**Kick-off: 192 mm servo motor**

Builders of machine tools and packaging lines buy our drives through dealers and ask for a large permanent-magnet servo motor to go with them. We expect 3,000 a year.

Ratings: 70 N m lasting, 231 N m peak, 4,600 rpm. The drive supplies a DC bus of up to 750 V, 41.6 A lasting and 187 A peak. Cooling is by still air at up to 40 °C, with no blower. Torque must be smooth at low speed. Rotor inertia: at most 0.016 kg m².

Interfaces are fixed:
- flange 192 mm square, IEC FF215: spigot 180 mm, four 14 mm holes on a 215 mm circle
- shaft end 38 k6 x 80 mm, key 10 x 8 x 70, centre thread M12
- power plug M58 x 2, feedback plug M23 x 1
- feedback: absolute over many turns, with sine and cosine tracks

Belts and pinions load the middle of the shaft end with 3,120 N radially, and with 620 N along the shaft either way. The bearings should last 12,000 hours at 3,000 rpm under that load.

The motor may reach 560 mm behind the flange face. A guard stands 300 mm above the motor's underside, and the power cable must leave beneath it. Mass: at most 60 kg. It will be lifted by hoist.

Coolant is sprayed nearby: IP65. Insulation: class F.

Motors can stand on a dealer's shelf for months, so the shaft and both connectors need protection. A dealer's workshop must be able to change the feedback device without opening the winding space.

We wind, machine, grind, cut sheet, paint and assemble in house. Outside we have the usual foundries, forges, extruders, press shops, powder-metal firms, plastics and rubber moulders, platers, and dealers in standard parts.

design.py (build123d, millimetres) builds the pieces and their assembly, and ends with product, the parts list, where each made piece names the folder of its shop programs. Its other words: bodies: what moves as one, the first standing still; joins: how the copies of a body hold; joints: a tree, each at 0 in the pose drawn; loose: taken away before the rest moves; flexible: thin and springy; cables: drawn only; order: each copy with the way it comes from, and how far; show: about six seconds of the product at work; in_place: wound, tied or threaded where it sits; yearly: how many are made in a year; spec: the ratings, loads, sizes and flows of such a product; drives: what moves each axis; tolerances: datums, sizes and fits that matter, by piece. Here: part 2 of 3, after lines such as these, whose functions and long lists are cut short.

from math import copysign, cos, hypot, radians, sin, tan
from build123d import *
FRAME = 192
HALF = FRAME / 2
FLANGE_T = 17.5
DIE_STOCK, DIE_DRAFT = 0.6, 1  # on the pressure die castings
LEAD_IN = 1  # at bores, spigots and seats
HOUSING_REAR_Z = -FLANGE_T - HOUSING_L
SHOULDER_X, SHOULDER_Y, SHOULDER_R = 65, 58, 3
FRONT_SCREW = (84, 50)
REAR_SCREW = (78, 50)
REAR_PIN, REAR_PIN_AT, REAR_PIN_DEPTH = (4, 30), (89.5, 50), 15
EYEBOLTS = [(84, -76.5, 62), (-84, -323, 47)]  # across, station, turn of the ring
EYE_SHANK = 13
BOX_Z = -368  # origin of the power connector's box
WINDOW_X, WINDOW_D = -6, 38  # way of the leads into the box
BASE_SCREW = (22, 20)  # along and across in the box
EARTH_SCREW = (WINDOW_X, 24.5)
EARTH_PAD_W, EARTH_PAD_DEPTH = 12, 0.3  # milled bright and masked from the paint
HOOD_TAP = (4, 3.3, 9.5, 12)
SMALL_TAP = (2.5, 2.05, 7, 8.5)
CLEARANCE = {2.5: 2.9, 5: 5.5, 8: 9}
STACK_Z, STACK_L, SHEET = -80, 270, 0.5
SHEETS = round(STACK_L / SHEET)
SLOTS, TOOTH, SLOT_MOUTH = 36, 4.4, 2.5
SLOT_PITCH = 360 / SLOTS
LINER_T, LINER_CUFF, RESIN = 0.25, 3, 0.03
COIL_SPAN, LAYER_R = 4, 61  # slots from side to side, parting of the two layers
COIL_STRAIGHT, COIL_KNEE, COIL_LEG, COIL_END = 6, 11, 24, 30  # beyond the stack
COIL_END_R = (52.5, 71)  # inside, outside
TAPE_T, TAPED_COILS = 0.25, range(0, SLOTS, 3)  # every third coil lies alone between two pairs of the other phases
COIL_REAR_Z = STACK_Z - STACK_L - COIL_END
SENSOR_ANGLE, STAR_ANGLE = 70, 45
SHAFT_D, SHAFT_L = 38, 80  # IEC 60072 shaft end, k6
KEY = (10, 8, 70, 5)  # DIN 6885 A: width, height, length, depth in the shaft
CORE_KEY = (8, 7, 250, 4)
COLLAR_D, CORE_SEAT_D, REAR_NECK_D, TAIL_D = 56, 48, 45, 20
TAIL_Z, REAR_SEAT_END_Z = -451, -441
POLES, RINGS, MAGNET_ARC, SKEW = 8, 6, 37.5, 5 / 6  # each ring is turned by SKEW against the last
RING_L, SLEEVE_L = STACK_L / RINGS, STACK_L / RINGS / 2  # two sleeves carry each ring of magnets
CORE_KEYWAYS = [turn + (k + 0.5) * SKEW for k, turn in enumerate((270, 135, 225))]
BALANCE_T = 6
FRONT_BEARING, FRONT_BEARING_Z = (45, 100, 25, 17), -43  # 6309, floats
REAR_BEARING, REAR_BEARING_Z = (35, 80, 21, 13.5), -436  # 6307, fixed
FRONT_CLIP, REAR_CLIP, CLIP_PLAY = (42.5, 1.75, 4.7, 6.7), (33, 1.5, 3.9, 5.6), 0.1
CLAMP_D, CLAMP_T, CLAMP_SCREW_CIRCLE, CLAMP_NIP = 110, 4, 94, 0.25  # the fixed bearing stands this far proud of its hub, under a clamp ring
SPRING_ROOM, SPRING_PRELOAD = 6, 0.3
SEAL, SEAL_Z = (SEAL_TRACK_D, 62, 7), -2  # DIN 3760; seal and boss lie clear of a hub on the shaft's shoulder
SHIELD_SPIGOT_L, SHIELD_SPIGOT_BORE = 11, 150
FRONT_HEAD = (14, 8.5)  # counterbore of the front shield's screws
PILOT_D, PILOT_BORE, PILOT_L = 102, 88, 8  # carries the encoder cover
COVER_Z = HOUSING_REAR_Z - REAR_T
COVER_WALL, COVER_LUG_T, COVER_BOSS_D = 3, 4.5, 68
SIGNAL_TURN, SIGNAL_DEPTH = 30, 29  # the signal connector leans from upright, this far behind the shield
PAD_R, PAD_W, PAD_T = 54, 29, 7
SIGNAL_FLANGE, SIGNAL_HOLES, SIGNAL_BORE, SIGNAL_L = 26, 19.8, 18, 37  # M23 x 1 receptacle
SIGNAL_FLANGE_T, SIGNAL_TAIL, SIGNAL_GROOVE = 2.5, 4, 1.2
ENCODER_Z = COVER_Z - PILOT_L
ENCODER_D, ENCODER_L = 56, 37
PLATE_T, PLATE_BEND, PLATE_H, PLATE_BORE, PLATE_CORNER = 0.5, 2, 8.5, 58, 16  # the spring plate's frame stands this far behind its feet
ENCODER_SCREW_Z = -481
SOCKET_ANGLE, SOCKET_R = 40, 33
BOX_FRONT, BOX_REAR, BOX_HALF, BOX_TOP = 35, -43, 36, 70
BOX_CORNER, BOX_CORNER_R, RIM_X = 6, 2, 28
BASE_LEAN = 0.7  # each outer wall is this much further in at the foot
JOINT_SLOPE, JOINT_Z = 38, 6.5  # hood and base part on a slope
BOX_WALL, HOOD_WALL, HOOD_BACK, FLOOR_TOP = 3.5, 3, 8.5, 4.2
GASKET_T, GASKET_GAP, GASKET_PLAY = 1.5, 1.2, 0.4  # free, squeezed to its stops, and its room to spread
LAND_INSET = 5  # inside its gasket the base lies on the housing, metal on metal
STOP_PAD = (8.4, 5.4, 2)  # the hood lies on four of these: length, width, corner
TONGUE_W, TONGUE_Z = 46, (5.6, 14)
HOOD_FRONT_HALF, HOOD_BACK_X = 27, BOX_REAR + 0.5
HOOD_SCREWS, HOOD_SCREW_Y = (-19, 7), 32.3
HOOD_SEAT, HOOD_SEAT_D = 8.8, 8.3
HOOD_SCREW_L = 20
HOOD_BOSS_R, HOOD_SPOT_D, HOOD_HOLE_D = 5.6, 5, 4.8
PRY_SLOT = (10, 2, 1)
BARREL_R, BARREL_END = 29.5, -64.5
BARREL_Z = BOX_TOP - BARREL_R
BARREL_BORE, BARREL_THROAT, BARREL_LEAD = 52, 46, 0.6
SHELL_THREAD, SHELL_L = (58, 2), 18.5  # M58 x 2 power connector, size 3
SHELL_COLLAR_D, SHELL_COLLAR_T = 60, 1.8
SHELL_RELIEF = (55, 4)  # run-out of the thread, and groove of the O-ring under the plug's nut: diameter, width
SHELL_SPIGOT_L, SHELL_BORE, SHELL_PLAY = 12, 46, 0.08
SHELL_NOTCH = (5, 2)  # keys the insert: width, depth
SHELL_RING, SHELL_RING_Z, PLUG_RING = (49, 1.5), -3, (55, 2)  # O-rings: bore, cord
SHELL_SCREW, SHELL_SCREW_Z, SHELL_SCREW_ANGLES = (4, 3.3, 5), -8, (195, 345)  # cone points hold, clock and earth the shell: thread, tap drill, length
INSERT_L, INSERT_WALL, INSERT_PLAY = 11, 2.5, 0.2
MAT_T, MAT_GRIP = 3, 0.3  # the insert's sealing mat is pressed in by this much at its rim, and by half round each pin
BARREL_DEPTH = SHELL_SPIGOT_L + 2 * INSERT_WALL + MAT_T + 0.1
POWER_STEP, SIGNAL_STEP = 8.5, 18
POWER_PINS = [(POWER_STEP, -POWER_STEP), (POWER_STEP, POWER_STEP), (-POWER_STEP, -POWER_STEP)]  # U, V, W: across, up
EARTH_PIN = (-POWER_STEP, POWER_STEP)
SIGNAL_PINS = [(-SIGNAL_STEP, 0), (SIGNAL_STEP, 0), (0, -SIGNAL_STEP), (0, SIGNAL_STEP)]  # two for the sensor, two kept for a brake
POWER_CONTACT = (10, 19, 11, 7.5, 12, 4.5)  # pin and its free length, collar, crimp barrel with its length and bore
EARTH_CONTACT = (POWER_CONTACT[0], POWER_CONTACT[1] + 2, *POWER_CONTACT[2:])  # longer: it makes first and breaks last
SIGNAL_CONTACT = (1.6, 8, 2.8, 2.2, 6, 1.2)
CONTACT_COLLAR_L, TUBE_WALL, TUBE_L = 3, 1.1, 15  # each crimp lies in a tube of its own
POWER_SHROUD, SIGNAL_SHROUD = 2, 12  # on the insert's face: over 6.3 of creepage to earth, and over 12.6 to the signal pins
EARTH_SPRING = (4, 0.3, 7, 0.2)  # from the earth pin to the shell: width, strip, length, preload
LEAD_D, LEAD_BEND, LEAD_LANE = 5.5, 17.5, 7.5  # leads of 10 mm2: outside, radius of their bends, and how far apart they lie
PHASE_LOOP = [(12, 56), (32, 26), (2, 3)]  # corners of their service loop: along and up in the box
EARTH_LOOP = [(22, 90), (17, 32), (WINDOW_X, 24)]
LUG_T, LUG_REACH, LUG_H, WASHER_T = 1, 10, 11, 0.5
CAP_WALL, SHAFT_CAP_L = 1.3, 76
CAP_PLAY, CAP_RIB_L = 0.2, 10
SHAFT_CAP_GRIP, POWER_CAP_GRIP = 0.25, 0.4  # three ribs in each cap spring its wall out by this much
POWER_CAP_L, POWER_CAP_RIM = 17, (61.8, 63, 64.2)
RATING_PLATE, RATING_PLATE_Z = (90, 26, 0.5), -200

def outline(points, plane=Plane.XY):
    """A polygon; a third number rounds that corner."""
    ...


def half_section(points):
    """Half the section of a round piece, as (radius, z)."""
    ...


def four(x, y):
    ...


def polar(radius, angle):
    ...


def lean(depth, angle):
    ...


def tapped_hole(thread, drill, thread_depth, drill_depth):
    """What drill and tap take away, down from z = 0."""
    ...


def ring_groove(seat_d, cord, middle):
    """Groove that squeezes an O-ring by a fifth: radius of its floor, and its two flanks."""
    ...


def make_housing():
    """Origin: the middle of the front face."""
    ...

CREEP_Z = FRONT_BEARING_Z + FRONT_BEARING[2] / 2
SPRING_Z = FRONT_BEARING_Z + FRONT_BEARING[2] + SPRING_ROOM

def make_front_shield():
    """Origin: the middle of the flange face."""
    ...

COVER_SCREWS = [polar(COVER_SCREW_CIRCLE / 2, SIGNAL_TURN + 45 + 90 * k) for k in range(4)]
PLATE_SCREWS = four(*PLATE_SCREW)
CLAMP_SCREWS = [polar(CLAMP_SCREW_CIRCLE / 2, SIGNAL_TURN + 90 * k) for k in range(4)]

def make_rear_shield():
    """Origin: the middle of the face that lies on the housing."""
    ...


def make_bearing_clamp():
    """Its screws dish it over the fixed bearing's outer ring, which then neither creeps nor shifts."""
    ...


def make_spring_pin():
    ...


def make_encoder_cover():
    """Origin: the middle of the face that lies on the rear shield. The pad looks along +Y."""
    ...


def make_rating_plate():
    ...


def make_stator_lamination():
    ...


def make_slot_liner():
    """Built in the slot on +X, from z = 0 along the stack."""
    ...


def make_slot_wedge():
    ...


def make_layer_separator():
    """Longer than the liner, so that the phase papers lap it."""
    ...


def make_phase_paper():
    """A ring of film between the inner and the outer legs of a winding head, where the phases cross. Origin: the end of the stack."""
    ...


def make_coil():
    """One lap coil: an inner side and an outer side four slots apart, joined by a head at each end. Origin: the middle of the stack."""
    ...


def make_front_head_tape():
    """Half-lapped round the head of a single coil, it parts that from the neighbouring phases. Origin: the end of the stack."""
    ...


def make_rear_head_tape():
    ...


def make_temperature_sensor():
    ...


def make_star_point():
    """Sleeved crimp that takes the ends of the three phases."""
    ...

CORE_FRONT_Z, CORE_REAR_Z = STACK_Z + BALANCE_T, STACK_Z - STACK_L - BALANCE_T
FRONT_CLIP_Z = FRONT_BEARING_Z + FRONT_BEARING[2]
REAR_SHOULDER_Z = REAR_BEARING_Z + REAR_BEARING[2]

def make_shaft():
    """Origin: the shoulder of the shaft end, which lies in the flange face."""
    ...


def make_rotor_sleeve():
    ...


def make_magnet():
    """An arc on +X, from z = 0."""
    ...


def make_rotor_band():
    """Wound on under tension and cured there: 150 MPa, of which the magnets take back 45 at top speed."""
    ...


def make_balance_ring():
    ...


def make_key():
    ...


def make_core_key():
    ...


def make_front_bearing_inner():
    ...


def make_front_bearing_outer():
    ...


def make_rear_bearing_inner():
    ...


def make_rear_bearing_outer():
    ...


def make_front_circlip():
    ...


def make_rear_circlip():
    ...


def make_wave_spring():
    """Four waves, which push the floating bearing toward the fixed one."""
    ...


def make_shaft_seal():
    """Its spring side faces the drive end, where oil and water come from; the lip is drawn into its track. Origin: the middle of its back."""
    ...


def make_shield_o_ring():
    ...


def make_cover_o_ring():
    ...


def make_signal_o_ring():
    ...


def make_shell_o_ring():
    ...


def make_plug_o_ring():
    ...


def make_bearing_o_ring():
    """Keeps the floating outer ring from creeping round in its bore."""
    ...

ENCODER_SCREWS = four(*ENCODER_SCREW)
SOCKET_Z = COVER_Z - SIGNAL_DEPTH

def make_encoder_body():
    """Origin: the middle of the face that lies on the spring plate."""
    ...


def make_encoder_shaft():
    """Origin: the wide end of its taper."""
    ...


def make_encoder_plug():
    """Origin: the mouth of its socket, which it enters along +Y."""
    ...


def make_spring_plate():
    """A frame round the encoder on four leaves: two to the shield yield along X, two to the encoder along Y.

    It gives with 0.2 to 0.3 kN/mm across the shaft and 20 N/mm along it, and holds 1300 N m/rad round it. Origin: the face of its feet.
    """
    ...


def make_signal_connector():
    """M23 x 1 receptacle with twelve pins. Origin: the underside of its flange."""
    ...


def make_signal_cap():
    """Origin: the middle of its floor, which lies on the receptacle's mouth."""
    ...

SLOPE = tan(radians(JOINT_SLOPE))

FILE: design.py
JOINT = Plane(origin=(0, 0, JOINT_Z - BOX_REAR * SLOPE), x_dir=(1, 0, SLOPE), z_dir=(-SLOPE, 0, 1))
BASE_TOP = JOINT.offset(-GASKET_GAP)
STRETCH = 1 / cos(radians(JOINT_SLOPE))
HOOD_HOLES = [(x, side * HOOD_SCREW_Y) for x in HOOD_SCREWS for side in (1, -1)]
STOP_PADS = [(x, y + copysign(0.5, y)) for x, y in HOOD_HOLES]


def ramp_height(x):
    """Top of the hood's sloping flange."""
    return BOX_TOP - (RIM_X - x) * SLOPE


def seat_height(x):
    return ramp_height(x) - 0.5


def spot_height(x):
    """The flat that a tapped hole in the base starts from."""
    return JOINT.origin.Z + (x - HOOD_SPOT_D / 2) * SLOPE - GASKET_GAP * STRETCH - 0.2


def box_plan(inset=0, plane=Plane.XY, stretch=1):
    """The box seen from above; stretched, it lies on the sloping joint."""
    front, rear, half = BOX_FRONT - inset, BOX_REAR + inset, BOX_HALF - inset
    side = [(rear, half - BOX_CORNER, BOX_CORNER_R), (rear + BOX_CORNER, half, BOX_CORNER_R), (front, half, BOX_CORNER_R)]
    return outline([(x * stretch, -y, r) for x, y, r in side] + [(x * stretch, y, r) for x, y, r in reversed(side)], plane)


def base_room(inset, plane=Plane.XY, stretch=1):
    """The inside of the base, which steps round the four screw bosses."""
    front, rear, half = BOX_FRONT - inset, BOX_REAR + inset, BOX_HALF - inset
    boss = HOOD_SCREW_Y - HOOD_BOSS_R - inset + BOX_WALL
    side = [(rear, half - BOX_CORNER, 2), (rear + BOX_CORNER, half, 2)]
    for x in HOOD_SCREWS:
        side += [(x - HOOD_BOSS_R - 3, half, 2), (x - HOOD_BOSS_R + 1.5, boss, 3), (x + HOOD_BOSS_R - 1.5, boss, 3), (x + HOOD_BOSS_R + 3, half, 2)]
    side.append((front, half, 2))
    return outline([(x * stretch, -y, r) for x, y, r in side] + [(x * stretch, y, r) for x, y, r in reversed(side)], plane)


def stop_pads():
    """They stand up through the hood's gasket, so that the screws clamp through metal."""
    with BuildPart(mode=Mode.PRIVATE) as pads:
        with BuildSketch(Plane.XY.offset(FLOOR_TOP)):
            with Locations(*STOP_PADS):
                RectangleRounded(*STOP_PAD)
        extrude(amount=BOX_TOP)
        split(bisect_by=JOINT, keep=Keep.BOTTOM)
        split(bisect_by=BASE_TOP, keep=Keep.TOP)
    return pads.part


def base_opening():
    """The window in the base's floor, with a bay in which the earth lug lies on the housing."""
    with BuildSketch() as opening:
        with Locations((WINDOW_X, 0)):
            Circle(WINDOW_D / 2 - 0.3)
        SlotCenterPoint((WINDOW_X, WINDOW_D / 2), EARTH_SCREW, EARTH_PAD_W - 1.2)
        fillet([v for v in opening.vertices() if abs(v.Y - WINDOW_D / 2) < 3], 2)
    return opening.sketch


def connector_base_casting():
    top = Plane.XY.offset(BOX_TOP)
    with BuildPart() as casting:
        loft([box_plan(BASE_LEAN, Plane.XY.offset(GASKET_GAP)), box_plan(-0.3, top)], ruled=True)
        loft([base_room(BOX_WALL + BASE_LEAN + 0.3, Plane.XY.offset(FLOOR_TOP)), base_room(BOX_WALL - 0.8, top)], ruled=True, mode=Mode.SUBTRACT)
        fillet(casting.faces().filter_by(Plane.XY).sort_by(Axis.Z)[1].edges(), 0.7)
        split(bisect_by=BASE_TOP, keep=Keep.BOTTOM)
        add(stop_pads())
        extrude(box_plan(LAND_INSET), amount=GASKET_GAP, dir=(0, 0, 1))
        extrude(base_opening(), amount=FLOOR_TOP, taper=-4, mode=Mode.SUBTRACT)
    return casting.part


def make_connector_base():
    with BuildPart() as base:
        add(connector_base_casting())
        with BuildSketch():
            with Locations(*four(*BASE_SCREW)):
                Circle(CLEARANCE[5] / 2)
        extrude(amount=FLOOR_TOP, mode=Mode.SUBTRACT)
        with Locations(*[(x, y, spot_height(x)) for x, y in HOOD_HOLES]):
            Cylinder(HOOD_SPOT_D / 2, 10, align=(Align.CENTER, Align.CENTER, Align.MIN), mode=Mode.SUBTRACT)
            add(tapped_hole(*HOOD_TAP), mode=Mode.SUBTRACT)
    return base.part


def vault(x, half, top, corner, draft):
    """Section of the hood across the motor: round at the barrel, nearly square at the front."""
    foot = half + lean(top, draft)
    return outline([(-foot, 0), (foot, 0), (half, top, corner), (-half, top, corner)], Plane.YZ.offset(x))


def barrel_plane(x):
    """On the barrel's axis at x, looking to the rear; its Y points up."""
    return Plane(origin=(x, 0, BARREL_Z), x_dir=(0, -1, 0), z_dir=(-1, 0, 0))


def shell_screw_places(radius):
    """Round the barrel's axis, looking outward."""
    return [Plane(origin=(*polar(radius, a), SHELL_SCREW_Z), x_dir=(0, 0, 1), z_dir=(*polar(1, a), 0)).location for a in SHELL_SCREW_ANGLES]


def hood_skin():
    """The hood's outside, solid down to the joint."""
    with BuildPart() as skin:
        loft([box_plan(0, JOINT, STRETCH), Pos(0, 0, 12) * box_plan(0.3, JOINT, STRETCH)], ruled=True)
        extrude(outline([(BOX_REAR - 1, 0), (BOX_FRONT + 1, 0), (BOX_FRONT + 1, BOX_TOP), (RIM_X, BOX_TOP), (BOX_REAR - 1, ramp_height(BOX_REAR - 1))], Plane.XZ), amount=HALF, both=True, mode=Mode.INTERSECT)
        fillet([e for e in skin.faces().sort_by(Axis.Z)[-1].edges() if e.center().X > RIM_X + 1], 1)
        for x, y in HOOD_HOLES:  # level seats for the screws
            with BuildSketch(Plane.XY.offset(seat_height(x))):
                with Locations((x, y)):
                    Rectangle(HOOD_SEAT, 2 * (BOX_HALF - HOOD_SCREW_Y) - 0.6)
            extrude(amount=-4, taper=-DIE_DRAFT)
            with BuildSketch(Plane.XY.offset(seat_height(x))):
                with Locations((x, y)):
                    Rectangle(HOOD_SEAT, 12)
            extrude(amount=6, taper=-3, mode=Mode.SUBTRACT)
        loft([vault(HOOD_BACK_X, BARREL_R - 0.3, BOX_TOP, BARREL_R - 0.6, DIE_DRAFT), vault(RIM_X, HOOD_FRONT_HALF, BOX_TOP, 0.8, DIE_DRAFT)], ruled=True)
        split(bisect_by=JOINT, keep=Keep.TOP)
        with BuildSketch(barrel_plane(BOX_REAR + 1)):
            Circle(BARREL_R - 0.2)
        extrude(amount=BOX_REAR + 1 - BARREL_END, taper=0.7)
        with BuildSketch(Plane.XY.offset(BOX_TOP)):
            with Locations(((RIM_X + BOX_FRONT) / 2, 0)):
                SlotOverall(*PRY_SLOT[:2], rotation=90)
        extrude(amount=-PRY_SLOT[2], taper=10, mode=Mode.SUBTRACT)
    return skin.part


def hood_room():
    """The inside, open toward the base."""
    w = HOOD_WALL
    with BuildPart() as room:
        loft([vault(BOX_REAR + HOOD_BACK, BARREL_R - w - 0.8, BOX_TOP - w, BARREL_R - w - 2, 1.5 * DIE_DRAFT), vault(RIM_X, HOOD_FRONT_HALF - w, BOX_TOP - w, 1.5, 1.5 * DIE_DRAFT)], ruled=True)
        extrude(outline([(BOX_REAR + HOOD_BACK, 0), (RIM_X, 0), (RIM_X - 2, BOX_TOP), (BOX_REAR + HOOD_BACK + 1.5, BOX_TOP)], Plane.XZ), amount=HALF, both=True, mode=Mode.INTERSECT)
        ends = room.faces().sort_by(Axis.X)
        fillet([e for face in (ends[0], ends[-1]) for e in face.edges() if e.center().Z > 1], 1)
    return room.part


def barrel_core():
    with BuildPart() as core:
        mouth, seat = BARREL_BORE / 2 - DIE_STOCK, BARREL_DEPTH - DIE_STOCK
        through = BOX_REAR + HOOD_BACK + 3 - BARREL_END
        points = [(0, 0), (mouth, 0), (mouth - 0.4, seat, 0.8), (BARREL_THROAT / 2, seat), (BARREL_THROAT / 2 - 0.3, through), (0, through)]
        revolve(outline([(BARREL_END + x, BARREL_Z + r, *corner) for r, x, *corner in points], Plane.XZ), Axis((0, 0, BARREL_Z), (1, 0, 0)))
    return core.part


def hood_tongue():
    """Hangs inside the base's rear wall, and keeps the hood from sliding down the slope."""
    with BuildPart() as tongue:
        start, end, (tip, root) = BOX_REAR + BOX_WALL + BASE_LEAN + 0.2, BOX_REAR + HOOD_BACK, TONGUE_Z
        with BuildSketch(Plane.XY.offset(root)):
            with Locations(((start + end) / 2, 0)):
                Rectangle(end - start, TONGUE_W)
        extrude(amount=tip - root, taper=DIE_DRAFT)
    return tongue.part


def connector_hood_casting():
    with BuildPart() as casting:
        add(hood_skin())
        add(hood_room(), mode=Mode.SUBTRACT)
        add(hood_tongue())
        add(barrel_core(), mode=Mode.SUBTRACT)
    return casting.part


def make_connector_hood():
    with BuildPart() as hood:
        add(connector_hood_casting())
        with Locations(barrel_plane(BARREL_END)):
            CounterSinkHole(BARREL_BORE / 2, BARREL_BORE / 2 + BARREL_LEAD, depth=BARREL_DEPTH, counter_sink_angle=60)
            with Locations(*shell_screw_places(BARREL_R)):
                Hole(SHELL_SCREW[0] / 2, depth=SHELL_SCREW[2])
        with Locations(*[(x, y, seat_height(x)) for x, y in HOOD_HOLES]):
            Cylinder(HOOD_SEAT_D / 2, 30, align=(Align.CENTER, Align.CENTER, Align.MIN), mode=Mode.SUBTRACT)
            Hole(HOOD_HOLE_D / 2, depth=12)
    return hood.part


def base_gasket_shape():
    with BuildSketch() as gasket:
        add(box_plan(BASE_LEAN + 0.1))
        add(box_plan(LAND_INSET - GASKET_PLAY), mode=Mode.SUBTRACT)
    return gasket.sketch


def make_base_gasket():
    with BuildPart() as gasket:
        extrude(base_gasket_shape(), amount=GASKET_T)
    return gasket.part


def hood_gasket_shape():
    """It runs inside the screws; the stop pads stand in its notches."""
    length, width, corner = STOP_PAD
    shear = GASKET_GAP * SLOPE
    with BuildSketch() as gasket:
        add(box_plan(0.2, stretch=STRETCH))
        add(base_room(BOX_WALL, stretch=STRETCH), mode=Mode.SUBTRACT)
        with Locations(*[(x * STRETCH - shear / 2, y + copysign(width / 2, y)) for x, y in STOP_PADS]):
            RectangleRounded(length * STRETCH + shear + 2 * GASKET_PLAY, 2 * (width + GASKET_PLAY), corner + 2 * GASKET_PLAY, mode=Mode.SUBTRACT)
    return gasket.sketch


def make_hood_gasket():
    with BuildPart() as gasket:
        extrude(hood_gasket_shape(), amount=GASKET_T)
    return gasket.part


SHELL_SPIGOT_R = (BARREL_BORE - SHELL_PLAY) / 2
SHELL_GROOVE = ring_groove(BARREL_BORE, SHELL_RING[1], SHELL_RING_Z)
SHELL_DIMPLE = (1, 1.6)  # pilot of the countersink for a cone point: diameter, depth


def make_connector_shell():
    """Its bore is smooth for the plug's seal. Origin: the face of its collar that lies on the barrel; +Z points to the plug."""
    c, spigot, thread, bore = LEAD_IN / 2, SHELL_SPIGOT_R, SHELL_THREAD[0] / 2, SHELL_BORE / 2
    neck, start = SHELL_RELIEF[0] / 2, SHELL_COLLAR_T + SHELL_RELIEF[1]
    floor, low, high = SHELL_GROOVE
    with BuildPart() as shell:
        revolve(half_section([
            (bore + c, -SHELL_SPIGOT_L), (spigot - c, -SHELL_SPIGOT_L), (spigot, c - SHELL_SPIGOT_L), (spigot, low), (floor, low), (floor, high), (spigot, high), (spigot, 0), (SHELL_COLLAR_D / 2, 0),
            (SHELL_COLLAR_D / 2, SHELL_COLLAR_T), (neck, SHELL_COLLAR_T), (neck, start), (thread, start), (thread, SHELL_L - 1.5), (thread - 1.5, SHELL_L),
            (bore + 2 * c, SHELL_L), (bore, SHELL_L - 2 * c), (bore, c - SHELL_SPIGOT_L)]), Axis.Z)
        with BuildSketch(Plane.XY.offset(-SHELL_SPIGOT_L)):
            Rectangle(SHELL_NOTCH[0], thread, align=(Align.CENTER, Align.MIN))
        extrude(amount=SHELL_NOTCH[1], mode=Mode.SUBTRACT)
        with Locations(*shell_screw_places(spigot)):
            CounterSinkHole(SHELL_DIMPLE[0] / 2, SHELL_SCREW[0] / 2, depth=SHELL_DIMPLE[1], counter_sink_angle=90)
    return shell.part


CONTACTS = [([*POWER_PINS, EARTH_PIN], POWER_CONTACT), (SIGNAL_PINS, SIGNAL_CONTACT)]
CONTACT_Z = -MAT_T - INSERT_WALL
EARTH_SPRING_PLACE = Location((*EARTH_PIN, INSERT_WALL + 1), (0, 0, 135))


def pin_holes(play):
    with BuildSketch() as holes:
        for pins, contact in CONTACTS:
            with Locations(*pins):
                Circle((contact[0] + play) / 2)
    return holes.sketch


def make_contact_insert():
    """The front part of the bought insert; its rib codes the plug. Origin: its face on the sealing mat; +Z points to the plug."""
    w, body, flange = INSERT_WALL, (SHELL_BORE - INSERT_PLAY) / 2, (BARREL_BORE - INSERT_PLAY) / 2
    width, _, length, _ = EARTH_SPRING
    with BuildPart() as insert:
        revolve(half_section([(0, 0), (flange, 0), (flange, w), (body, w), (body, INSERT_L, 0.8), (0, INSERT_L)]), Axis.Z)
        with Locations((0, body + 0.5, w)):
            Box(SHELL_NOTCH[0] - INSERT_PLAY, 4, SHELL_NOTCH[1] - INSERT_PLAY, align=(Align.CENTER, Align.CENTER, Align.MIN))
        with BuildSketch(Plane.XY.offset(INSERT_L)):
            with Locations(*POWER_PINS):
                Circle(POWER_CONTACT[0] / 2 + TUBE_WALL)
        extrude(amount=POWER_SHROUD)
        with BuildSketch(Plane.XY.offset(INSERT_L)):
            with Locations(*SIGNAL_PINS):
                Circle(SIGNAL_CONTACT[0] + TUBE_WALL)
                Circle(SIGNAL_CONTACT[0], mode=Mode.SUBTRACT)
            with Locations((0, POWER_STEP)):
                SlotOverall(POWER_STEP, 2, rotation=90)
        extrude(amount=SIGNAL_SHROUD)
        extrude(pin_holes(INSERT_PLAY / 2), amount=INSERT_L + POWER_SHROUD, dir=(0, 0, 1), mode=Mode.SUBTRACT)
        with Locations(EARTH_SPRING_PLACE):
            Box(body, width, length, align=(Align.MIN, Align.CENTER, Align.MIN), mode=Mode.SUBTRACT)
    return insert.part


def make_contact_seal():
    """The insert's mat seals in the barrel and on every pin. Origin: its face on the insert."""
    rim, lip = (BARREL_BORE - INSERT_PLAY) / 2 - MAT_GRIP, BARREL_BORE / 2 + MAT_GRIP
    with BuildPart() as mat:
        revolve(half_section([(0, 0), (rim, 0), (lip, -0.4 * MAT_T), (lip, -0.6 * MAT_T), (rim, -MAT_T), (0, -MAT_T)]), Axis.Z)
        extrude(pin_holes(-MAT_GRIP), amount=MAT_T, dir=(0, 0, -1), mode=Mode.SUBTRACT)
    return mat.part


def make_contact_retainer():
    """The rear part of the bought insert. Origin: the face on which the contacts' collars stop."""
    with BuildPart() as retainer:
        with BuildSketch():
            Circle((BARREL_BORE - INSERT_PLAY) / 2)
            add(pin_holes(INSERT_PLAY / 2), mode=Mode.SUBTRACT)
        extrude(amount=INSERT_WALL)
        with BuildSketch():  # the latches that the contacts click into lie in these tubes
            for pins, contact in CONTACTS:
                with Locations(*pins):
                    Circle(contact[2] / 2 + TUBE_WALL)
                    Circle(contact[2] / 2, mode=Mode.SUBTRACT)
        extrude(amount=-TUBE_L)
    return retainer.part


def make_earth_spring():
    """A hairpin between the earth pin, on the Z axis, and the shell's bore."""
    width, strip, length, preload = EARTH_SPRING
    near, far = EARTH_CONTACT[0] / 2, SHELL_BORE / 2 - hypot(*EARTH_PIN) + preload
    bend = (far - near) / 2 - 0.5
    section = [(near, 0), (near, length, bend), (far - preload - 0.2, length, bend), (far, 0), (far - strip, 0),
               (far - preload - 0.2 - strip, length - strip, bend - strip), (near + strip, length - strip, bend - strip), (near + strip, 0)]
    with BuildPart() as spring:
        extrude(outline(section, Plane.XZ), amount=width / 2, both=True)
    return spring.part


def contact_pin(pin, pin_l, collar, barrel, barrel_l, bore):
    """Origin: the front face of its collar."""
    tip, mouth = INSERT_L - CONTACT_Z + pin_l, -CONTACT_COLLAR_L - barrel_l
    with BuildPart() as contact:
        revolve(half_section([
            (0, tip), (pin / 2, tip, pin / 3), (pin / 2, 0), (collar / 2, 0), (collar / 2, -CONTACT_COLLAR_L), (barrel / 2, -CONTACT_COLLAR_L), (barrel / 2, mouth),
            (bore / 2, mouth), (bore / 2, -CONTACT_COLLAR_L - 1), (0, -CONTACT_COLLAR_L - 1)]), Axis.Z)
    return contact.part


def make_power_contact():
    return contact_pin(*POWER_CONTACT)


def make_earth_contact():
    return contact_pin(*EARTH_CONTACT)


def make_signal_contact():
    return contact_pin(*SIGNAL_CONTACT)


def make_earth_lug():
    """An angled ring lug; its barrel stands on +Y."""
    with BuildPart() as lug:
        with BuildSketch():
            Circle(5)
            SlotCenterPoint((0, LUG_REACH / 2), (0, LUG_REACH), 7)
            Circle(2.65, mode=Mode.SUBTRACT)
        extrude(amount=LUG_T)
        with BuildSketch(Plane.XY.offset(LUG_T)):
            with Locations((0, LUG_REACH)):
                Circle(3.4)
                Circle(2.25, mode=Mode.SUBTRACT)
        extrude(amount=LUG_H - LUG_T)
    return lug.part


def flat_washer(bore, outside):
    with BuildPart() as washer:
        with BuildSketch():
            Circle(outside / 2)
            Circle(bore / 2, mode=Mode.SUBTRACT)
        extrude(amount=WASHER_T)
    return washer.part


def make_earth_washer():
    """DIN 137 M5, pressed flat."""
    return flat_washer(5.3, 10)


def make_hood_washer():
    """DIN 6798 A 4.3, pressed flat: its teeth cut through the paint and earth the hood."""
    return flat_washer(4.3, 8)


# ---------------------------------------------------------------- caps, eyebolts and screws


def cap_rib(seat, grip):
    """A rib on +X inside a cap, with a ramp toward the mouth"""
    wall = seat + CAP_WALL / 2
    with BuildPart(mode=Mode.PRIVATE) as rib:
        extrude(half_section([(seat - grip, 0), (wall, 0), (wall, -CAP_RIB_L - 5), (seat - grip + 0.1, -CAP_RIB_L)]), amount=0.5, both=True)
    return rib.part


def power_cap_sections():
    """Outside and inside, from the floor at z = 0 toward the mouth."""
    bore, step = SHELL_THREAD[0] / 2, 1.6
    outside = [(0, CAP_WALL)]
    for k, d in enumerate(reversed(POWER_CAP_RIM)):
        outside += [(d / 2, CAP_WALL - k * step), (d / 2 - 0.05, CAP_WALL - (k + 1) * step)]
    outside += [(bore + CAP_WALL + 0.15, CAP_WALL - 3 * step), (bore + CAP_WALL, CAP_WALL - POWER_CAP_L)]
    return outside, [(bore + CAP_PLAY + 0.15, CAP_WALL - POWER_CAP_L), (bore + CAP_PLAY, 0, 0.4), (0, 0)]


def make_power_cap():
    outside, inside = power_cap_sections()
    with BuildPart() as cap:
        revolve(half_section(outside + inside), Axis.Z)
        with PolarLocations(0, 3, 90):
            add(cap_rib(SHELL_THREAD[0] / 2, POWER_CAP_GRIP))
    return cap.part


def shaft_cap_body(wall):
    """The sleeve with a channel over the key: its inside, or with a wall its outside. Origin: the shaft's end."""
    width, height, _, depth = KEY
    r, taper = SHAFT_D / 2 + CAP_PLAY + wall, lean(SHAFT_CAP_L, 0.55)
    with BuildPart() as body:
        revolve(half_section([(0, wall), (r, wall, 1 + wall), (r + taper, -SHAFT_CAP_L), (0, -SHAFT_CAP_L)]), Axis.Z)
        with BuildSketch(Plane.XY.offset(wall - 3)):
            with Locations((0, depth - height - r)):
                RectangleRounded(width + 0.4 + 2 * wall, 2 * height, 0.5 + wall, align=(Align.CENTER, Align.MIN))
        extrude(amount=3 - wall - SHAFT_CAP_L, taper=-0.55)
    return body.part


def make_shaft_cap():
    with BuildPart() as cap:
        add(shaft_cap_body(CAP_WALL))
        add(shaft_cap_body(0), mode=Mode.SUBTRACT)
        with PolarLocations(0, 3, 90):
            add(cap_rib(SHAFT_D / 2, SHAFT_CAP_GRIP))
    return cap.part


def make_eyebolt():
    """DIN 580 M8; the ring lies in the XZ plane."""
    with BuildPart() as eyebolt:
        revolve(half_section([(0, -EYE_SHANK), (3.4, -EYE_SHANK), (4, 0.6 - EYE_SHANK), (4, 0), (10, 0), (10, 4, 1.5), (4.5, 7.5), (0, 7.5)]), Axis.Z)
        with Locations((0, 0, 18.5)):
            Torus(14, 4.3, rotation=(90, 0, 0))
    return eyebolt.part


def cap_screw(d, length):
    """ISO 4762."""
    head, key = {2.5: (4.5, 2), 5: (8.5, 4), 8: (13, 6)}[d]
    tip = min(0.6, 0.12 * d)
    with BuildPart() as screw:
        revolve(half_section([(0, -length), (d / 2 - tip, -length), (d / 2, tip - length), (d / 2, 0), (head / 2, 0), (head / 2, 0.9 * d), (head / 2 - 0.08 * d, d), (0, d)]), Axis.Z)
        with BuildSketch(Plane.XY.offset(d)):
            RegularPolygon(key / 2, 6, major_radius=False)
        extrude(amount=-0.55 * d, mode=Mode.SUBTRACT)
    return screw.part


def make_shield_screw():
    return cap_screw(8, 25)


def make_m5_screw():
    return cap_screw(5, 12)


def make_encoder_screw():
    return cap_screw(5, 50)


def make_small_screw():
    return cap_screw(2.5, 6)


def make_hood_screw():
    """ISO 14583 M4 pan head with a T20 recess."""
    with BuildPart() as screw:
        revolve(half_section([(0, -HOOD_SCREW_L), (1.55, -HOOD_SCREW_L), (2, 0.45 - HOOD_SCREW_L), (2, 0), (4, 0), (4, 2.5, 1.5), (2.2, 3.1), (0, 3.1)]), Axis.Z)
        with BuildSketch(Plane.XY.offset(3.1)):
            Circle(2)
            with PolarLocations(2.2, 6):
                Circle(0.8, mode=Mode.SUBTRACT)
        extrude(amount=-1.6, mode=Mode.SUBTRACT)
    return screw.part


def make_shell_screw():
    """ISO 4027. Origin: the wide end of its cone point."""
    d, _, length = SHELL_SCREW
    point = (d - SHELL_DIMPLE[0]) / 2
    with BuildPart() as screw:
        revolve(half_section([(0, -point), (d / 2 - point, -point), (d / 2, 0), (d / 2, length - point - 0.4), (d / 2 - 0.4, length - point), (0, length - point)]), Axis.Z)
        with BuildSketch(Plane.XY.offset(length - point)):
            RegularPolygon(d / 4, 6, major_radius=False)
        extrude(amount=-d / 2, mode=Mode.SUBTRACT)
    return screw.part


# ---------------------------------------------------------------- places

MOTOR = Plane(origin=(0, 0, HALF), x_dir=(0, 1, 0), z_dir=(1, 0, 0)).location
BOX = Location((BOX_Z, 0, FRAME))
FLIP = Rot(180, 0, 0)
SIGNAL = MOTOR * Rot(0, 0, SIGNAL_TURN) * Location((0, PAD_R, SOCKET_Z), (-90, 0, 0))
SOCKET = MOTOR * Location((*polar(SOCKET_R, SOCKET_ANGLE), SOCKET_Z), (0, 0, SOCKET_ANGLE))
SHELL = BOX * barrel_plane(BARREL_END).location
INSERT = SHELL * Pos(0, 0, -SHELL_SPIGOT_L - INSERT_WALL)
EARTH = BOX * Location((*EARTH_SCREW, -EARTH_PAD_DEPTH), (0, 0, 180))


def station(z, turn=0, at=(0, 0)):
    return MOTOR * Location((*at, z), (0, 0, turn))


def sleeve_place(k):
    """The front half of the sleeves lies as it was pressed and the rear half is turned over, each ring on its own keyway."""
    step = k // 2 - RINGS // 2
    if step < 0:
        return station(STACK_Z - (k + 1) * SLEEVE_L, -CORE_KEYWAYS[-1 - step])
    return station(STACK_Z - k * SLEEVE_L, CORE_KEYWAYS[step]) * Rot(0, 180, 0)


def way(place, *points):
    """A cable's way: (point, direction) pairs, given in the axes of a place."""
    frame = Plane(place)
    return [["frame", list(frame.from_local_coords(p)), list(frame.from_local_coords(d) - frame.origin)] for p, d in points]


def lead(place, radius, *corners):
    """A cable's way along straight runs, with a bend of this radius at each corner."""
    edges = Wire(FilletPolyline(*corners, radius=radius).edges()).order_edges()
    marks = [(edge, t) for edge in edges for t in ((0, 0.25, 0.5, 0.75) if edge.geom_type == GeomType.CIRCLE else (0,))] + [(edges[-1], 1)]
    return way(place, *[(edge @ t, edge % t) for edge, t in marks])


def crimp(pin, contact):
    """The mouth of a contact's crimp barrel and the straight run behind it, in the connector box."""
    collar = BARREL_END + SHELL_SPIGOT_L + INSERT_WALL - CONTACT_Z
    return [(collar + length, -pin[0], BARREL_Z + pin[1]) for length in (CONTACT_COLLAR_L + contact[4], TUBE_L + 9)]


def on_winding(radius, angle, z):
    """A point on the rear winding head, in the connector box."""
    across, up = polar(radius, angle)
    return z - BOX_Z, across, up - HALF


def phase_lead(pin, lane, angle):
    """From its contact in a service loop through the box, and down through the window to the knuckle of the first coil."""
    knuckle = on_winding(COIL_END_R[1], angle, COIL_REAR_Z + (COIL_END - COIL_LEG) / 2)
    return lead(BOX, LEAD_BEND, *crimp(pin, POWER_CONTACT), *[(x, lane * LEAD_LANE, z) for x, z in PHASE_LOOP], knuckle)


def earth_lead():
    """Its loop lies beside those of the phases."""
    along, across = EARTH_SCREW[0], EARTH_SCREW[1] - LUG_REACH
    return lead(BOX, LEAD_BEND, *crimp(EARTH_PIN, EARTH_CONTACT), *[(x, across, z) for x, z in EARTH_LOOP], (along, across, LUG_H - EARTH_PAD_DEPTH))


def phase_link(start, radius):
    """Laced to the rear knuckles, it leads a phase on to the star point."""
    z = COIL_REAR_Z - 2.6
    arc = [((*polar(radius, a), z), (*polar(1, a + 90), 0)) for a in range(start, 345 + STAR_ANGLE, 10)]
    return way(MOTOR, *arc) + way(station(z, STAR_ANGLE), ((radius, -8, 0), (0, 1, 0)))


def sensor_lead(pin, side):
    """In a loop along the box's wall, and down behind the phase leads."""
    wall, drop, z = side * (SIGNAL_STEP + 3), WINDOW_X - 13, COIL_REAR_Z - 1.25
    loop = [(8, wall, BARREL_Z), (8, wall, 20), (drop, wall, 20), (drop, 2 * side, 12), (drop, 2 * side, side - 18)]
    return lead(BOX, 4.5, *crimp(pin, SIGNAL_CONTACT), *loop, *[on_winding(LAYER_R + out, SENSOR_ANGLE - side, z) for out in (17 + side, 7)])


def encoder_lead():
    """Three quarters of a turn round the encoder: it reaches the plug with the cover a hand's breadth off."""
    room = ENCODER_D / 2 + 10
    turn = [polar(PAD_R - SIGNAL_TAIL, SIGNAL_TURN + 90), *[polar(room, SIGNAL_TURN + a) for a in range(90, 360, 40)]]
    into_plug = [tuple(Vector(SOCKET_R, y).rotate(Axis.Z, SOCKET_ANGLE))[:2] for y in (-9, -4)]
    return lead(MOTOR, 11, *[(x, y, SOCKET_Z) for x, y in turn + into_plug])


def copies(name, count, first=1):
    return [f"{name}-{k}" for k in range(first, first + count)]


def put(names, side=None, travel=0):
    step = {"put": [names] if isinstance(names, str) else names}
    return {**step, "from": list(side), "travel": travel} if side else step


def thread(male, d, pitch, start, end):
    return {"male": male, "d": d, "pitch": pitch, "from": list(start), "to": list(end)}


if __name__ == "__main__":
    lamination, liner, separator, wedge, coil = make_stator_lamination(), make_slot_liner(), make_layer_separator(), make_slot_wedge(), make_coil()
    sleeve, magnet, balance_ring = make_rotor_sleeve(), make_magnet(), make_balance_ring()
    shield_screw, m5_screw, small_screw, hood_screw = make_shield_screw(), make_m5_screw(), make_small_screw(), make_hood_screw()

    shield_o_ring, eyebolt, power_contact, signal_contact = make_shield_o_ring(), make_eyebolt(), make_power_contact(), make_signal_contact()
    phase_paper, front_tape, rear_tape = make_phase_paper(), make_front_head_tape(), make_rear_head_tape()
    hood_washer, shell_screw = make_hood_washer(), make_shell_screw()
    stack_rear = STACK_Z - STACK_L
    squeeze = (GASKET_T - GASKET_GAP) / 2
    assembly = Compound(children=[
        station(-FLANGE_T) * make_housing(),  # Housing-1
        station(0) * make_front_shield(),  # Front shield-1
        station(HOUSING_REAR_Z) * make_rear_shield(),  # Rear shield-1
        station(COVER_Z, SIGNAL_TURN) * make_encoder_cover(),  # Encoder cover-1
        *[station(-FRONT_HEAD[1], at=p) * shield_screw for p in four(*FRONT_SCREW)],  # Shield screw, thread lock
        *[station(COVER_Z, at=p) * FLIP * shield_screw for p in four(*REAR_SCREW)],  # Shield screw, thread lock
        *[station(COVER_Z - COVER_LUG_T, at=p) * FLIP * m5_screw for p in COVER_SCREWS],  # Cover screw, thread lock
        *[station(z) * shield_o_ring for z in (-FLANGE_T - SHIELD_SPIGOT_L / 2, HOUSING_REAR_Z + SHIELD_SPIGOT_L / 2)],  # Shield O-ring
        station(COVER_Z - PILOT_L / 2) * make_cover_o_ring(),  # Cover O-ring-1
        *[Location((z, y, HALF + SHOULDER_Y), (0, 0, turn)) * eyebolt for y, z, turn in EYEBOLTS],  # Eyebolt
        station(HOUSING_REAR_Z + REAR_PIN_DEPTH - REAR_PIN[1], at=REAR_PIN_AT) * make_spring_pin(),  # Spring pin-1
        Location((RATING_PLATE_Z, -HALF, HALF), (90, 0, 0)) * make_rating_plate(),  # Rating plate-1
        *[station(STACK_Z - (k + 1) * SHEET) * lamination for k in range(SHEETS)],  # Stator lamination
        *[station(stack_rear - LINER_CUFF, k * SLOT_PITCH) * liner for k in range(SLOTS)],  # Slot liner
        *[station(stack_rear - COIL_STRAIGHT + RESIN, k * SLOT_PITCH) * separator for k in range(SLOTS)],  # Layer separator
        *[station(stack_rear - LINER_CUFF, k * SLOT_PITCH) * wedge for k in range(SLOTS)],  # Slot wedge
        *[station(STACK_Z - STACK_L / 2, k * SLOT_PITCH) * coil for k in range(SLOTS)],  # Stator coil
        *[place * phase_paper for place in (station(STACK_Z), station(stack_rear) * FLIP)],  # Phase paper
        *[station(STACK_Z, k * SLOT_PITCH) * front_tape for k in TAPED_COILS],  # Front head tape
        *[station(stack_rear, k * SLOT_PITCH) * rear_tape for k in TAPED_COILS],  # Rear head tape
        station(COIL_REAR_Z - 1.25, SENSOR_ANGLE) * Pos(LAYER_R, 0) * make_temperature_sensor(),  # Temperature sensor-1
        station(COIL_REAR_Z - 3, STAR_ANGLE) * Pos(LAYER_R, 0) * make_star_point(),  # Star point-1
        station(0) * make_shaft(),  # Shaft-1
        station(SHAFT_L / 2, at=(0, KEY[3] - SHAFT_D / 2)) * make_key(),  # Key-1
        station(STACK_Z - STACK_L / 2, at=(0, CORE_KEY[3] - CORE_SEAT_D / 2)) * make_core_key(),  # Core key-1
        *[sleeve_place(k) * sleeve for k in range(2 * RINGS)],  # Rotor sleeve
        *[station(STACK_Z - (k + 1) * RING_L, (pole + 0.5) * 360 / POLES + (k - (RINGS - 1) / 2) * SKEW) * magnet for k in range(RINGS) for pole in range(POLES)],  # Rotor magnet
        *[station(z) * balance_ring for z in (STACK_Z, CORE_REAR_Z)],  # Balance ring
        station(stack_rear - BALANCE_T / 2) * make_rotor_band(),  # Rotor band-1
        station(FRONT_BEARING_Z) * make_front_bearing_inner(),  # Front bearing inner-1
        station(FRONT_BEARING_Z) * make_front_bearing_outer(),  # Front bearing outer-1
        station(REAR_BEARING_Z) * make_rear_bearing_inner(),  # Rear bearing inner-1
        station(REAR_BEARING_Z) * make_rear_bearing_outer(),  # Rear bearing outer-1
        station(FRONT_CLIP_Z) * make_front_circlip(),  # Front circlip-1
        station(REAR_BEARING_Z - REAR_CLIP[1]) * make_rear_circlip(),  # Rear circlip-1
        station(REAR_SHOULDER_Z) * make_bearing_clamp(),  # Bearing clamp-1
        *[station(REAR_SHOULDER_Z + CLAMP_T, at=p) * m5_screw for p in CLAMP_SCREWS],  # Clamp screw, thread lock
        station(SPRING_Z - SPRING_ROOM - SPRING_PRELOAD / 2) * make_wave_spring(),  # Wave spring-1
        station(CREEP_Z) * make_bearing_o_ring(),  # Bearing O-ring-1
        station(SEAL_Z - SEAL[2]) * FLIP * make_shaft_seal(),  # Shaft seal-1
        station(SHAFT_L) * make_shaft_cap(),  # Shaft cap-1
        station(ENCODER_Z - PLATE_T) * make_encoder_body(),  # Encoder body-1
        station(TAIL_Z) * make_encoder_shaft(),  # Encoder shaft-1
        station(ENCODER_SCREW_Z) * FLIP * make_encoder_screw(),  # Encoder screw, thread lock-1
        station(ENCODER_Z) * make_spring_plate(),  # Spring plate-1
        *[station(ENCODER_Z, at=p) * small_screw for p in ENCODER_SCREWS],  # Spring plate screw, thread lock
        *[station(ENCODER_Z - PLATE_T, at=p) * FLIP * small_screw for p in PLATE_SCREWS],  # Spring plate screw, thread lock
        SOCKET * make_encoder_plug(),  # Encoder plug-1
        SIGNAL * Pos(0, 0, SIGNAL_GROOVE / 2) * make_signal_o_ring(),  # Signal O-ring-1
        SIGNAL * make_signal_connector(),  # Signal connector-1
        *[SIGNAL * Pos(x, y, SIGNAL_FLANGE_T) * small_screw for x, y in four(SIGNAL_HOLES / 2, SIGNAL_HOLES / 2)],  # Signal connector screw, thread lock
        SIGNAL * Pos(0, 0, SIGNAL_L) * make_signal_cap(),  # Signal cap-1
        BOX * Pos(0, 0, -squeeze) * make_base_gasket(),  # Base gasket-1
        BOX * make_connector_base(),  # Connector base-1
        *[BOX * Pos(x, y, FLOOR_TOP) * m5_screw for x, y in four(*BASE_SCREW)],  # Base screw, thread lock
        EARTH * make_earth_lug(),  # Earth lug-1
        EARTH * Pos(0, 0, LUG_T) * make_earth_washer(),  # Earth washer-1
        EARTH * Pos(0, 0, LUG_T + WASHER_T) * m5_screw,  # Earth screw-1
        BOX * BASE_TOP.offset(-squeeze).location * make_hood_gasket(),  # Hood gasket-1
        BOX * make_connector_hood(),  # Connector hood-1
        *[BOX * Pos(x, y, seat_height(x)) * hood_washer for x, y in HOOD_HOLES],  # Hood washer
        *[BOX * Pos(x, y, seat_height(x) + WASHER_T) * hood_screw for x, y in HOOD_HOLES],  # Hood screw, thread lock
        SHELL * make_connector_shell(),  # Connector shell-1
        SHELL * Pos(0, 0, SHELL_RING_Z) * make_shell_o_ring(),  # Shell O-ring-1
        SHELL * Pos(0, 0, SHELL_COLLAR_T + PLUG_RING[1] / 2) * make_plug_o_ring(),  # Plug O-ring-1
        *[SHELL * place * shell_screw for place in shell_screw_places(SHELL_SPIGOT_R)],  # Shell screw, thread lock
        INSERT * make_contact_insert(),  # Contact insert-1
        INSERT * make_contact_seal(),  # Contact seal-1
        INSERT * Pos(0, 0, CONTACT_Z) * make_contact_retainer(),  # Contact retainer-1
        INSERT * EARTH_SPRING_PLACE * make_earth_spring(),  # Earth spring-1
        *[INSERT * Pos(x, y, CONTACT_Z) * power_contact for x, y in POWER_PINS],  # Power contact
        INSERT * Pos(*EARTH_PIN, CONTACT_Z) * make_earth_contact(),  # Earth contact-1
        *[INSERT * Pos(x, y, CONTACT_Z) * signal_contact for x, y in SIGNAL_PINS],  # Signal contact
        SHELL * Pos(0, 0, SHELL_L) * make_power_cap(),  # Power cap-1
    ])

FRONT, REAR, UP, DOWN = (1, 0, 0), (-1, 0, 0), (0, 0, 1), (0, 0, -1)
SIGNAL_WAY = (0, *polar(1, 90 + SIGNAL_TURN))
LAMINATIONS, LINERS, WEDGES, COILS = copies("Stator lamination", SHEETS), copies("Slot liner", SLOTS), copies("Slot wedge", SLOTS), copies("Stator coil", SLOTS)
SEPARATORS, SLEEVES, MAGNETS = copies("Layer separator", SLOTS), copies("Rotor sleeve", 2 * RINGS), copies("Rotor magnet", RINGS * POLES)
PAPERS, TAPES = copies("Phase paper", 2), [copies(f"{end} head tape", len(TAPED_COILS)) for end in ("Front", "Rear")]
INSERT_PARTS = ["Contact insert-1", "Contact seal-1", "Contact retainer-1", "Earth spring-1", *copies("Power contact", 3), "Earth contact-1", *copies("Signal contact", 4)]
POWER_INSERT = "sealed insert for M58 (size 3) power connectors, with earth spring and 4 + 4 releasable crimp contacts, 150 A lasting, IP67"
HEAD_TAPE = "glass-polyimide insulating tape, class H, wound on half-lapped"
# U, V, W turn the shaft clockwise, seen from the drive end (IEC 60034-8), and the encoder counts up that way.
PHASES = [(90, 0, "red"), (100, -1, "white"), (80, 1, "blue")]  # U, V, W: where the first coil lies, lane of the lead, colour of its sleeve; U enters its coil from the other end
PAINT = "#2b2d30 paint"

product = {
    "name": "Synchronous servo motor, 192 mm flange, 70 N m",
    "yearly": 3000,
    "pieces": {
        "Housing": {"folder": "housing", "material": "aluminium 6063-T6", "finish": PAINT},
        "Front shield": {"folder": "front_shield", "material": "aluminium A356", "finish": PAINT},
        "Rear shield": {"folder": "rear_shield", "material": "aluminium A356", "finish": PAINT},
        "Encoder cover": {"folder": "encoder_cover", "material": "aluminium A380", "finish": PAINT},
        "Rating plate": {"folder": "rating_plate", "material": "aluminium 5052-H32", "finish": "aluminium"},
        "Stator lamination": {"folder": "stator_lamination", "material": "electrical steel M400-50A", "finish": "steel"},
        "Slot liner": {"folder": "slot_liner", "material": "PET", "finish": "#f0ead6 plastic", "flexible": True},  # class F: the film is faced with aramid paper
        "Layer separator": {"folder": "layer_separator", "material": "PET", "finish": "#f0ead6 plastic", "flexible": True},  # the same aramid-faced film
        "Slot wedge": {"folder": "slot_wedge", "material": "PET", "finish": "#f0ead6 plastic", "flexible": True},  # the same aramid-faced film
        "Phase paper": {"folder": "phase_paper", "material": "PET", "finish": "#f0ead6 plastic", "flexible": True},  # the same aramid-faced film, with its ends lapped
        "Shaft": {"folder": "shaft", "material": "steel C45", "finish": "steel"},
        "Rotor sleeve": {"folder": "rotor_sleeve", "material": "sintered steel", "finish": "steel"},
        "Balance ring": {"folder": "balance_ring", "material": "stainless steel 303", "finish": "stainless steel"},
        "Bearing clamp": {"folder": "bearing_clamp", "material": "structural steel S355", "finish": "zinc steel"},
        "Spring plate": {"folder": "spring_plate", "material": "stainless spring steel 301", "finish": "stainless steel"},
        "Connector base": {"folder": "connector_base", "material": "aluminium A380", "finish": PAINT},
        "Connector hood": {"folder": "connector_hood", "material": "aluminium A380", "finish": PAINT},
        "Connector shell": {"folder": "connector_shell", "material": "brass C360", "finish": "nickel"},
        "Base gasket": {"folder": "base_gasket", "material": "rubber FKM", "finish": "black rubber"},
        "Hood gasket": {"folder": "hood_gasket", "material": "rubber FKM", "finish": "black rubber"},
        "Shaft cap": {"folder": "shaft_cap", "material": "LDPE", "finish": "#ee1c25 plastic", "flexible": True},
        "Power cap": {"folder": "power_cap", "material": "LDPE", "finish": "#2b2d30 plastic", "flexible": True},
        "Stator coil": {"bought": "enamelled copper wire 1.6 mm, class 200: motor winding of 3 turns, 4 wires in hand", "material": "copper", "finish": "copper", "grams": 153},
        "Front head tape": {"bought": HEAD_TAPE, "material": "glass fibre epoxy", "finish": "#c98a2b plastic", "grams": 1},
        "Rear head tape": {"bought": HEAD_TAPE, "material": "glass fibre epoxy", "finish": "#c98a2b plastic", "grams": 1},
        "Temperature sensor": {"bought": "KTY84-130 temperature sensor in shrink sleeve", "material": "PET", "finish": "#202020 plastic", "grams": 1},  # a glass diode in a polyester-aramid sleeve
        "Star point": {"bought": "copper crimp splice 3 x 10 mm2 in glass sleeve", "material": "copper", "finish": "#e8e0c8 plastic", "grams": 8},
        "Rotor magnet": {"bought": "NdFeB N38UH arc magnet R47 x R42.5 x 45, nickel plated", "material": "steel", "finish": "nickel", "grams": 44},
        "Rotor band": {"bought": "glass-epoxy banding tape 0.15, class H, wound on in two layers", "material": "glass fibre epoxy", "finish": "#c9c48a plastic", "grams": 47},
        "Key": {"bought": "parallel key DIN 6885 A 10 x 8 x 70", "material": "steel C45", "finish": "steel"},
        "Core key": {"bought": "key steel DIN 6880 8 x 7 x 250, with round ends", "material": "steel C45", "finish": "steel"},
        "Front bearing inner": {"bought": "deep-groove ball bearing 6309-2Z C3, 45 x 100 x 25", "material": "bearing steel 100Cr6", "finish": "steel", "grams": 395},
        "Front bearing outer": {"bought": "deep-groove ball bearing 6309-2Z C3, 45 x 100 x 25", "material": "bearing steel 100Cr6", "finish": "steel", "grams": 435},
        "Rear bearing inner": {"bought": "deep-groove ball bearing 6307-2Z C3, 35 x 80 x 21", "material": "bearing steel 100Cr6", "finish": "steel", "grams": 210},
        "Rear bearing outer": {"bought": "deep-groove ball bearing 6307-2Z C3, 35 x 80 x 21", "material": "bearing steel 100Cr6", "finish": "steel", "grams": 250},
        "Front circlip": {"bought": "circlip DIN 471 45 x 1.75", "material": "spring steel", "finish": "blackened steel", "flexible": True},
        "Rear circlip": {"bought": "circlip DIN 471 35 x 1.5", "material": "spring steel", "finish": "blackened steel", "flexible": True},
        "Wave spring": {"bought": "wave spring washer 98.8 x 84.8 x 1, 10.5 high, 620 N at 6", "material": "spring steel", "finish": "blackened steel", "flexible": True},
        "Shaft seal": {"bought": "radial shaft seal DIN 3760 A 42 x 62 x 7 FKM", "material": "rubber FKM", "finish": "#5a3a2a rubber", "grams": 22},
        "Shield O-ring": {"bought": "ORING 160x3", "material": "rubber FKM"},
        "Cover O-ring": {"bought": "ORING 98x2", "material": "rubber FKM"},
        "Signal O-ring": {"bought": "ORING 20x1.5", "material": "rubber FKM"},
        "Bearing O-ring": {"bought": "ORING 99x2.5", "material": "rubber FKM"},
        "Shell O-ring": {"bought": "ORING 49x1.5", "material": "rubber FKM"},
        "Plug O-ring": {"bought": "ORING 55x2", "material": "rubber FKM"},
        "Encoder body": {"bought": "optical multi-turn absolute encoder 56 mm, sin/cos, taper shaft 9.25, 7-12 V 1 W", "material": "aluminium 6061-T6", "finish": "aluminium", "grams": 210,
                         "threads": [thread(False, 2.5, 0.45, (*p, 0), (*p, -SMALL_TAP[2])) for p in ENCODER_SCREWS]},
        "Encoder shaft": {"bought": "optical multi-turn absolute encoder 56 mm, sin/cos, taper shaft 9.25, 7-12 V 1 W", "material": "stainless steel 303", "finish": "steel", "grams": 40},
        "Encoder plug": {"bought": "keyed crimp plug, 12 poles", "material": "PA6", "finish": "white plastic", "grams": 2},
        "Signal connector": {"bought": "M23 flange receptacle, 12 pins, IP67", "material": "zinc", "finish": "nickel", "grams": 48},
        "Signal cap": {"bought": "dust cap for M23 receptacles", "material": "LDPE", "finish": "#2b2d30 plastic", "grams": 4},
        "Contact insert": {"bought": POWER_INSERT, "material": "PBT-GF30 V0", "finish": "#c8641e plastic"},
        "Contact seal": {"bought": POWER_INSERT, "material": "rubber FKM", "finish": "black rubber"},
        "Contact retainer": {"bought": POWER_INSERT, "material": "PBT-GF30 V0", "finish": "#c8641e plastic"},
        "Earth spring": {"bought": POWER_INSERT, "material": "phosphor bronze", "finish": "silver", "flexible": True},
        "Power contact": {"bought": POWER_INSERT, "material": "copper", "finish": "silver"},
        "Earth contact": {"bought": POWER_INSERT, "material": "copper", "finish": "silver"},
        "Signal contact": {"bought": POWER_INSERT, "material": "brass C260", "finish": "gold"},
        "Earth lug": {"bought": "angled ring lug 10 mm2, M5, tinned copper", "material": "copper", "finish": "tin"},
        "Earth washer": {"bought": "DIN137 M5"},
        "Hood washer": {"bought": "serrated lock washer DIN 6798 A 4.3, captive on its screw", "material": "stainless spring steel 301", "finish": PAINT},
        "Spring pin": {"bought": "spring pin ISO 8752 4 x 30", "material": "spring steel", "finish": PAINT},
        "Shell screw, thread lock": {"bought": "cone point set screw ISO 4027 M4x5", "material": "stainless steel 304", "finish": PAINT,
                                     "threads": [thread(True, 4, 0.7, (0, 0, 0), (0, 0, SHELL_SCREW[2] - (SHELL_SCREW[0] - SHELL_DIMPLE[0]) / 2))]},  # the lock also seals its thread
        "Eyebolt": {"bought": "lifting eyebolt DIN 580 M8", "material": "mild steel S235", "finish": PAINT, "grams": 55, "threads": [thread(True, 8, 1.25, (0, 0, 0), (0, 0, -EYE_SHANK))]},
        "Hood screw, thread lock": {"bought": "pan head screw ISO 14583 M4x20, T20", "material": "bolt steel 23MnB4", "finish": PAINT, "threads": [thread(True, 4, 0.7, (0, 0, 0), (0, 0, -HOOD_SCREW_L))]},
        "Shield screw, thread lock": {"bought": "ISO4762 M8x25", "finish": PAINT},
        "Cover screw, thread lock": {"bought": "ISO4762 M5x12", "finish": PAINT},
        "Base screw, thread lock": {"bought": "ISO4762 M5x12"},
        "Clamp screw, thread lock": {"bought": "ISO4762 M5x12"},
        "Earth screw": {"bought": "ISO4762 M5x12"},
        "Encoder screw, thread lock": {"bought": "ISO4762 M5x50"},
        "Spring plate screw, thread lock": {"bought": "ISO4762 M2.5x6"},
        "Signal connector screw, thread lock": {"bought": "ISO4762 M2.5x6"},
    },
    "bodies": {
        "frame": ["Housing-1"],
        "rotor": ["Shaft-1", "Key-1", "Core key-1", *SLEEVES, *MAGNETS, *copies("Balance ring", 2), "Rotor band-1", "Front bearing inner-1", "Rear bearing inner-1",
                  "Front circlip-1", "Rear circlip-1", "Encoder shaft-1", "Encoder screw, thread lock-1"],
        "shaft cap": ["Shaft cap-1"],
        "power cap": ["Power cap-1"],
        "signal cap": ["Signal cap-1"],
    },
    "joins": [
        *[[a, b, "glue"] for a, b in zip(LAMINATIONS, LAMINATIONS[1:])],  # bonding varnish, baked under the press
        *[[name, "Housing-1", "glue"] for name in LAMINATIONS],  # class F epoxy, filled to conduct heat; peak torque shears it with 0.02 MPa
        *[[name, LAMINATIONS[0], "glue"] for name in LINERS],  # resin sets all that lies in the slots
        *[[name, LINERS[(k + COIL_SPAN // 2) % SLOTS], "glue"] for k, name in enumerate(COILS)],
        *[[name, COILS[(k + COIL_SPAN // 2) % SLOTS], "glue"] for strips in (SEPARATORS, WEDGES) for k, name in enumerate(strips)],
        *[[name, SEPARATORS[0], "glue"] for name in PAPERS],
        *[[name, COILS[k], "glue"] for end in TAPES for name, k in zip(end, TAPED_COILS)],
        ["Temperature sensor-1", COILS[SENSOR_ANGLE // 10], "glue"],
        ["Star point-1", COILS[STAR_ANGLE // 10], "glue"],
        *[[name, "Shaft-1", "glue"] for name in SLEEVES],  # retaining compound for 200 C, which also fills the play of the key
        *[[name, "Shaft-1", "press"] for name in [*copies("Balance ring", 2), "Front bearing inner-1", "Rear bearing inner-1", "Key-1"]],
        *[[name, SLEEVES[2 * (k // POLES)], "glue"] for k, name in enumerate(MAGNETS)],  # each is glued on two sleeves
        *[["Rotor band-1", name, "glue"] for name in copies("Balance ring", 2)],  # and on all magnets
        ["Shaft seal-1", "Front shield-1", "press"],
        ["Spring pin-1", "Housing-1", "press"],
        ["Encoder plug-1", "Encoder body-1", "press"],  # it is pushed in and latches
        ["Rating plate-1", "Housing-1", "glue"],
    ],
    "joints": [
        {"name": "shaft", "type": "hinge", "on": "frame", "moves": "rotor", "at": [0, 0, HALF], "axis": FRONT},
        {"name": "shaft cap", "type": "slide", "on": "rotor", "moves": "shaft cap", "at": [SHAFT_L, 0, HALF], "axis": FRONT, "range": [0, SHAFT_L + 20], "loose": True},
        {"name": "power cap", "type": "slide", "on": "frame", "moves": "power cap", "at": list(SHELL.position), "axis": REAR, "range": [0, 90], "loose": True},
        {"name": "signal cap", "type": "slide", "on": "frame", "moves": "signal cap", "at": list(SIGNAL.position), "axis": SIGNAL_WAY, "range": [0, 45], "loose": True},
    ],
    "drives": [{"joint": "shaft", "by": ["Stator coil-1", "Rotor magnet-1"], "rated": 70, "peak": 231, "speed": 4600 * 6, "brake": False}],
    # Supplies, all from the drive in its cabinet, which limits the current and trips on the winding's sensor:
    #   U, V, W   inverter on a DC bus to 750 V; 41.6 A lasting, 187 A peak; three 10 mm contacts on the winding's own flying leads of 10 mm2
    #   earth     a leading 10 mm contact, 10 mm2 to a lug on the housing's bare pad; a spring to the shell, cone points and serrated washers to the hood
    #   sensor    2 mA from the drive's temperature input; two 1.6 mm contacts, leads of 0.5 mm2
    #   brake     24 V; two 1.6 mm contacts, not wired in the version with no brake
    #   encoder   7 to 12 V, 0.1 A, with sine, cosine and data; M23 receptacle, harness and keyed plug
    "cables": [
        *[{"d": LEAD_D, "finish": f"{colour} rubber", "through": phase_lead(pin, lane, angle)} for pin, (angle, lane, colour) in zip(POWER_PINS, PHASES)],
        *[{"d": 4.5, "finish": f"{colour} rubber", "through": phase_link(angle, LAYER_R + 5 * lane)} for angle, lane, colour in PHASES],
        {"d": LEAD_D, "finish": "#9acd32 rubber", "through": earth_lead()},
        *[{"d": 1.2, "finish": "yellow rubber", "through": sensor_lead(pin, side)} for pin, side in zip(SIGNAL_PINS, (1, -1))],
        {"d": 3.5, "finish": "grey rubber", "through": encoder_lead()},
    ],
    "order": [
        {"group": "stator", "steps": [
            put(LAMINATIONS[0]),
            *[put(name, REAR, 5) for name in LAMINATIONS[1:]],
            put(LINERS, REAR, STACK_L + 10),
            put(SEPARATORS, REAR, STACK_L + 15),  # each is laid in between its two coil sides as these go in
            put(WEDGES, REAR, STACK_L + 10),  # drawn in together with the coils
            put(PAPERS[0], FRONT, 10),  # both are laid in between the layers
            put(PAPERS[1], REAR, 10),
            *[{"put": [name], "in_place": "wound"} for name in [*COILS, *TAPES[0], *TAPES[1]]],
            put(["Temperature sensor-1", "Star point-1"], REAR, 10)]},  # the flying leads are brazed on and crimped to their contacts before the resin
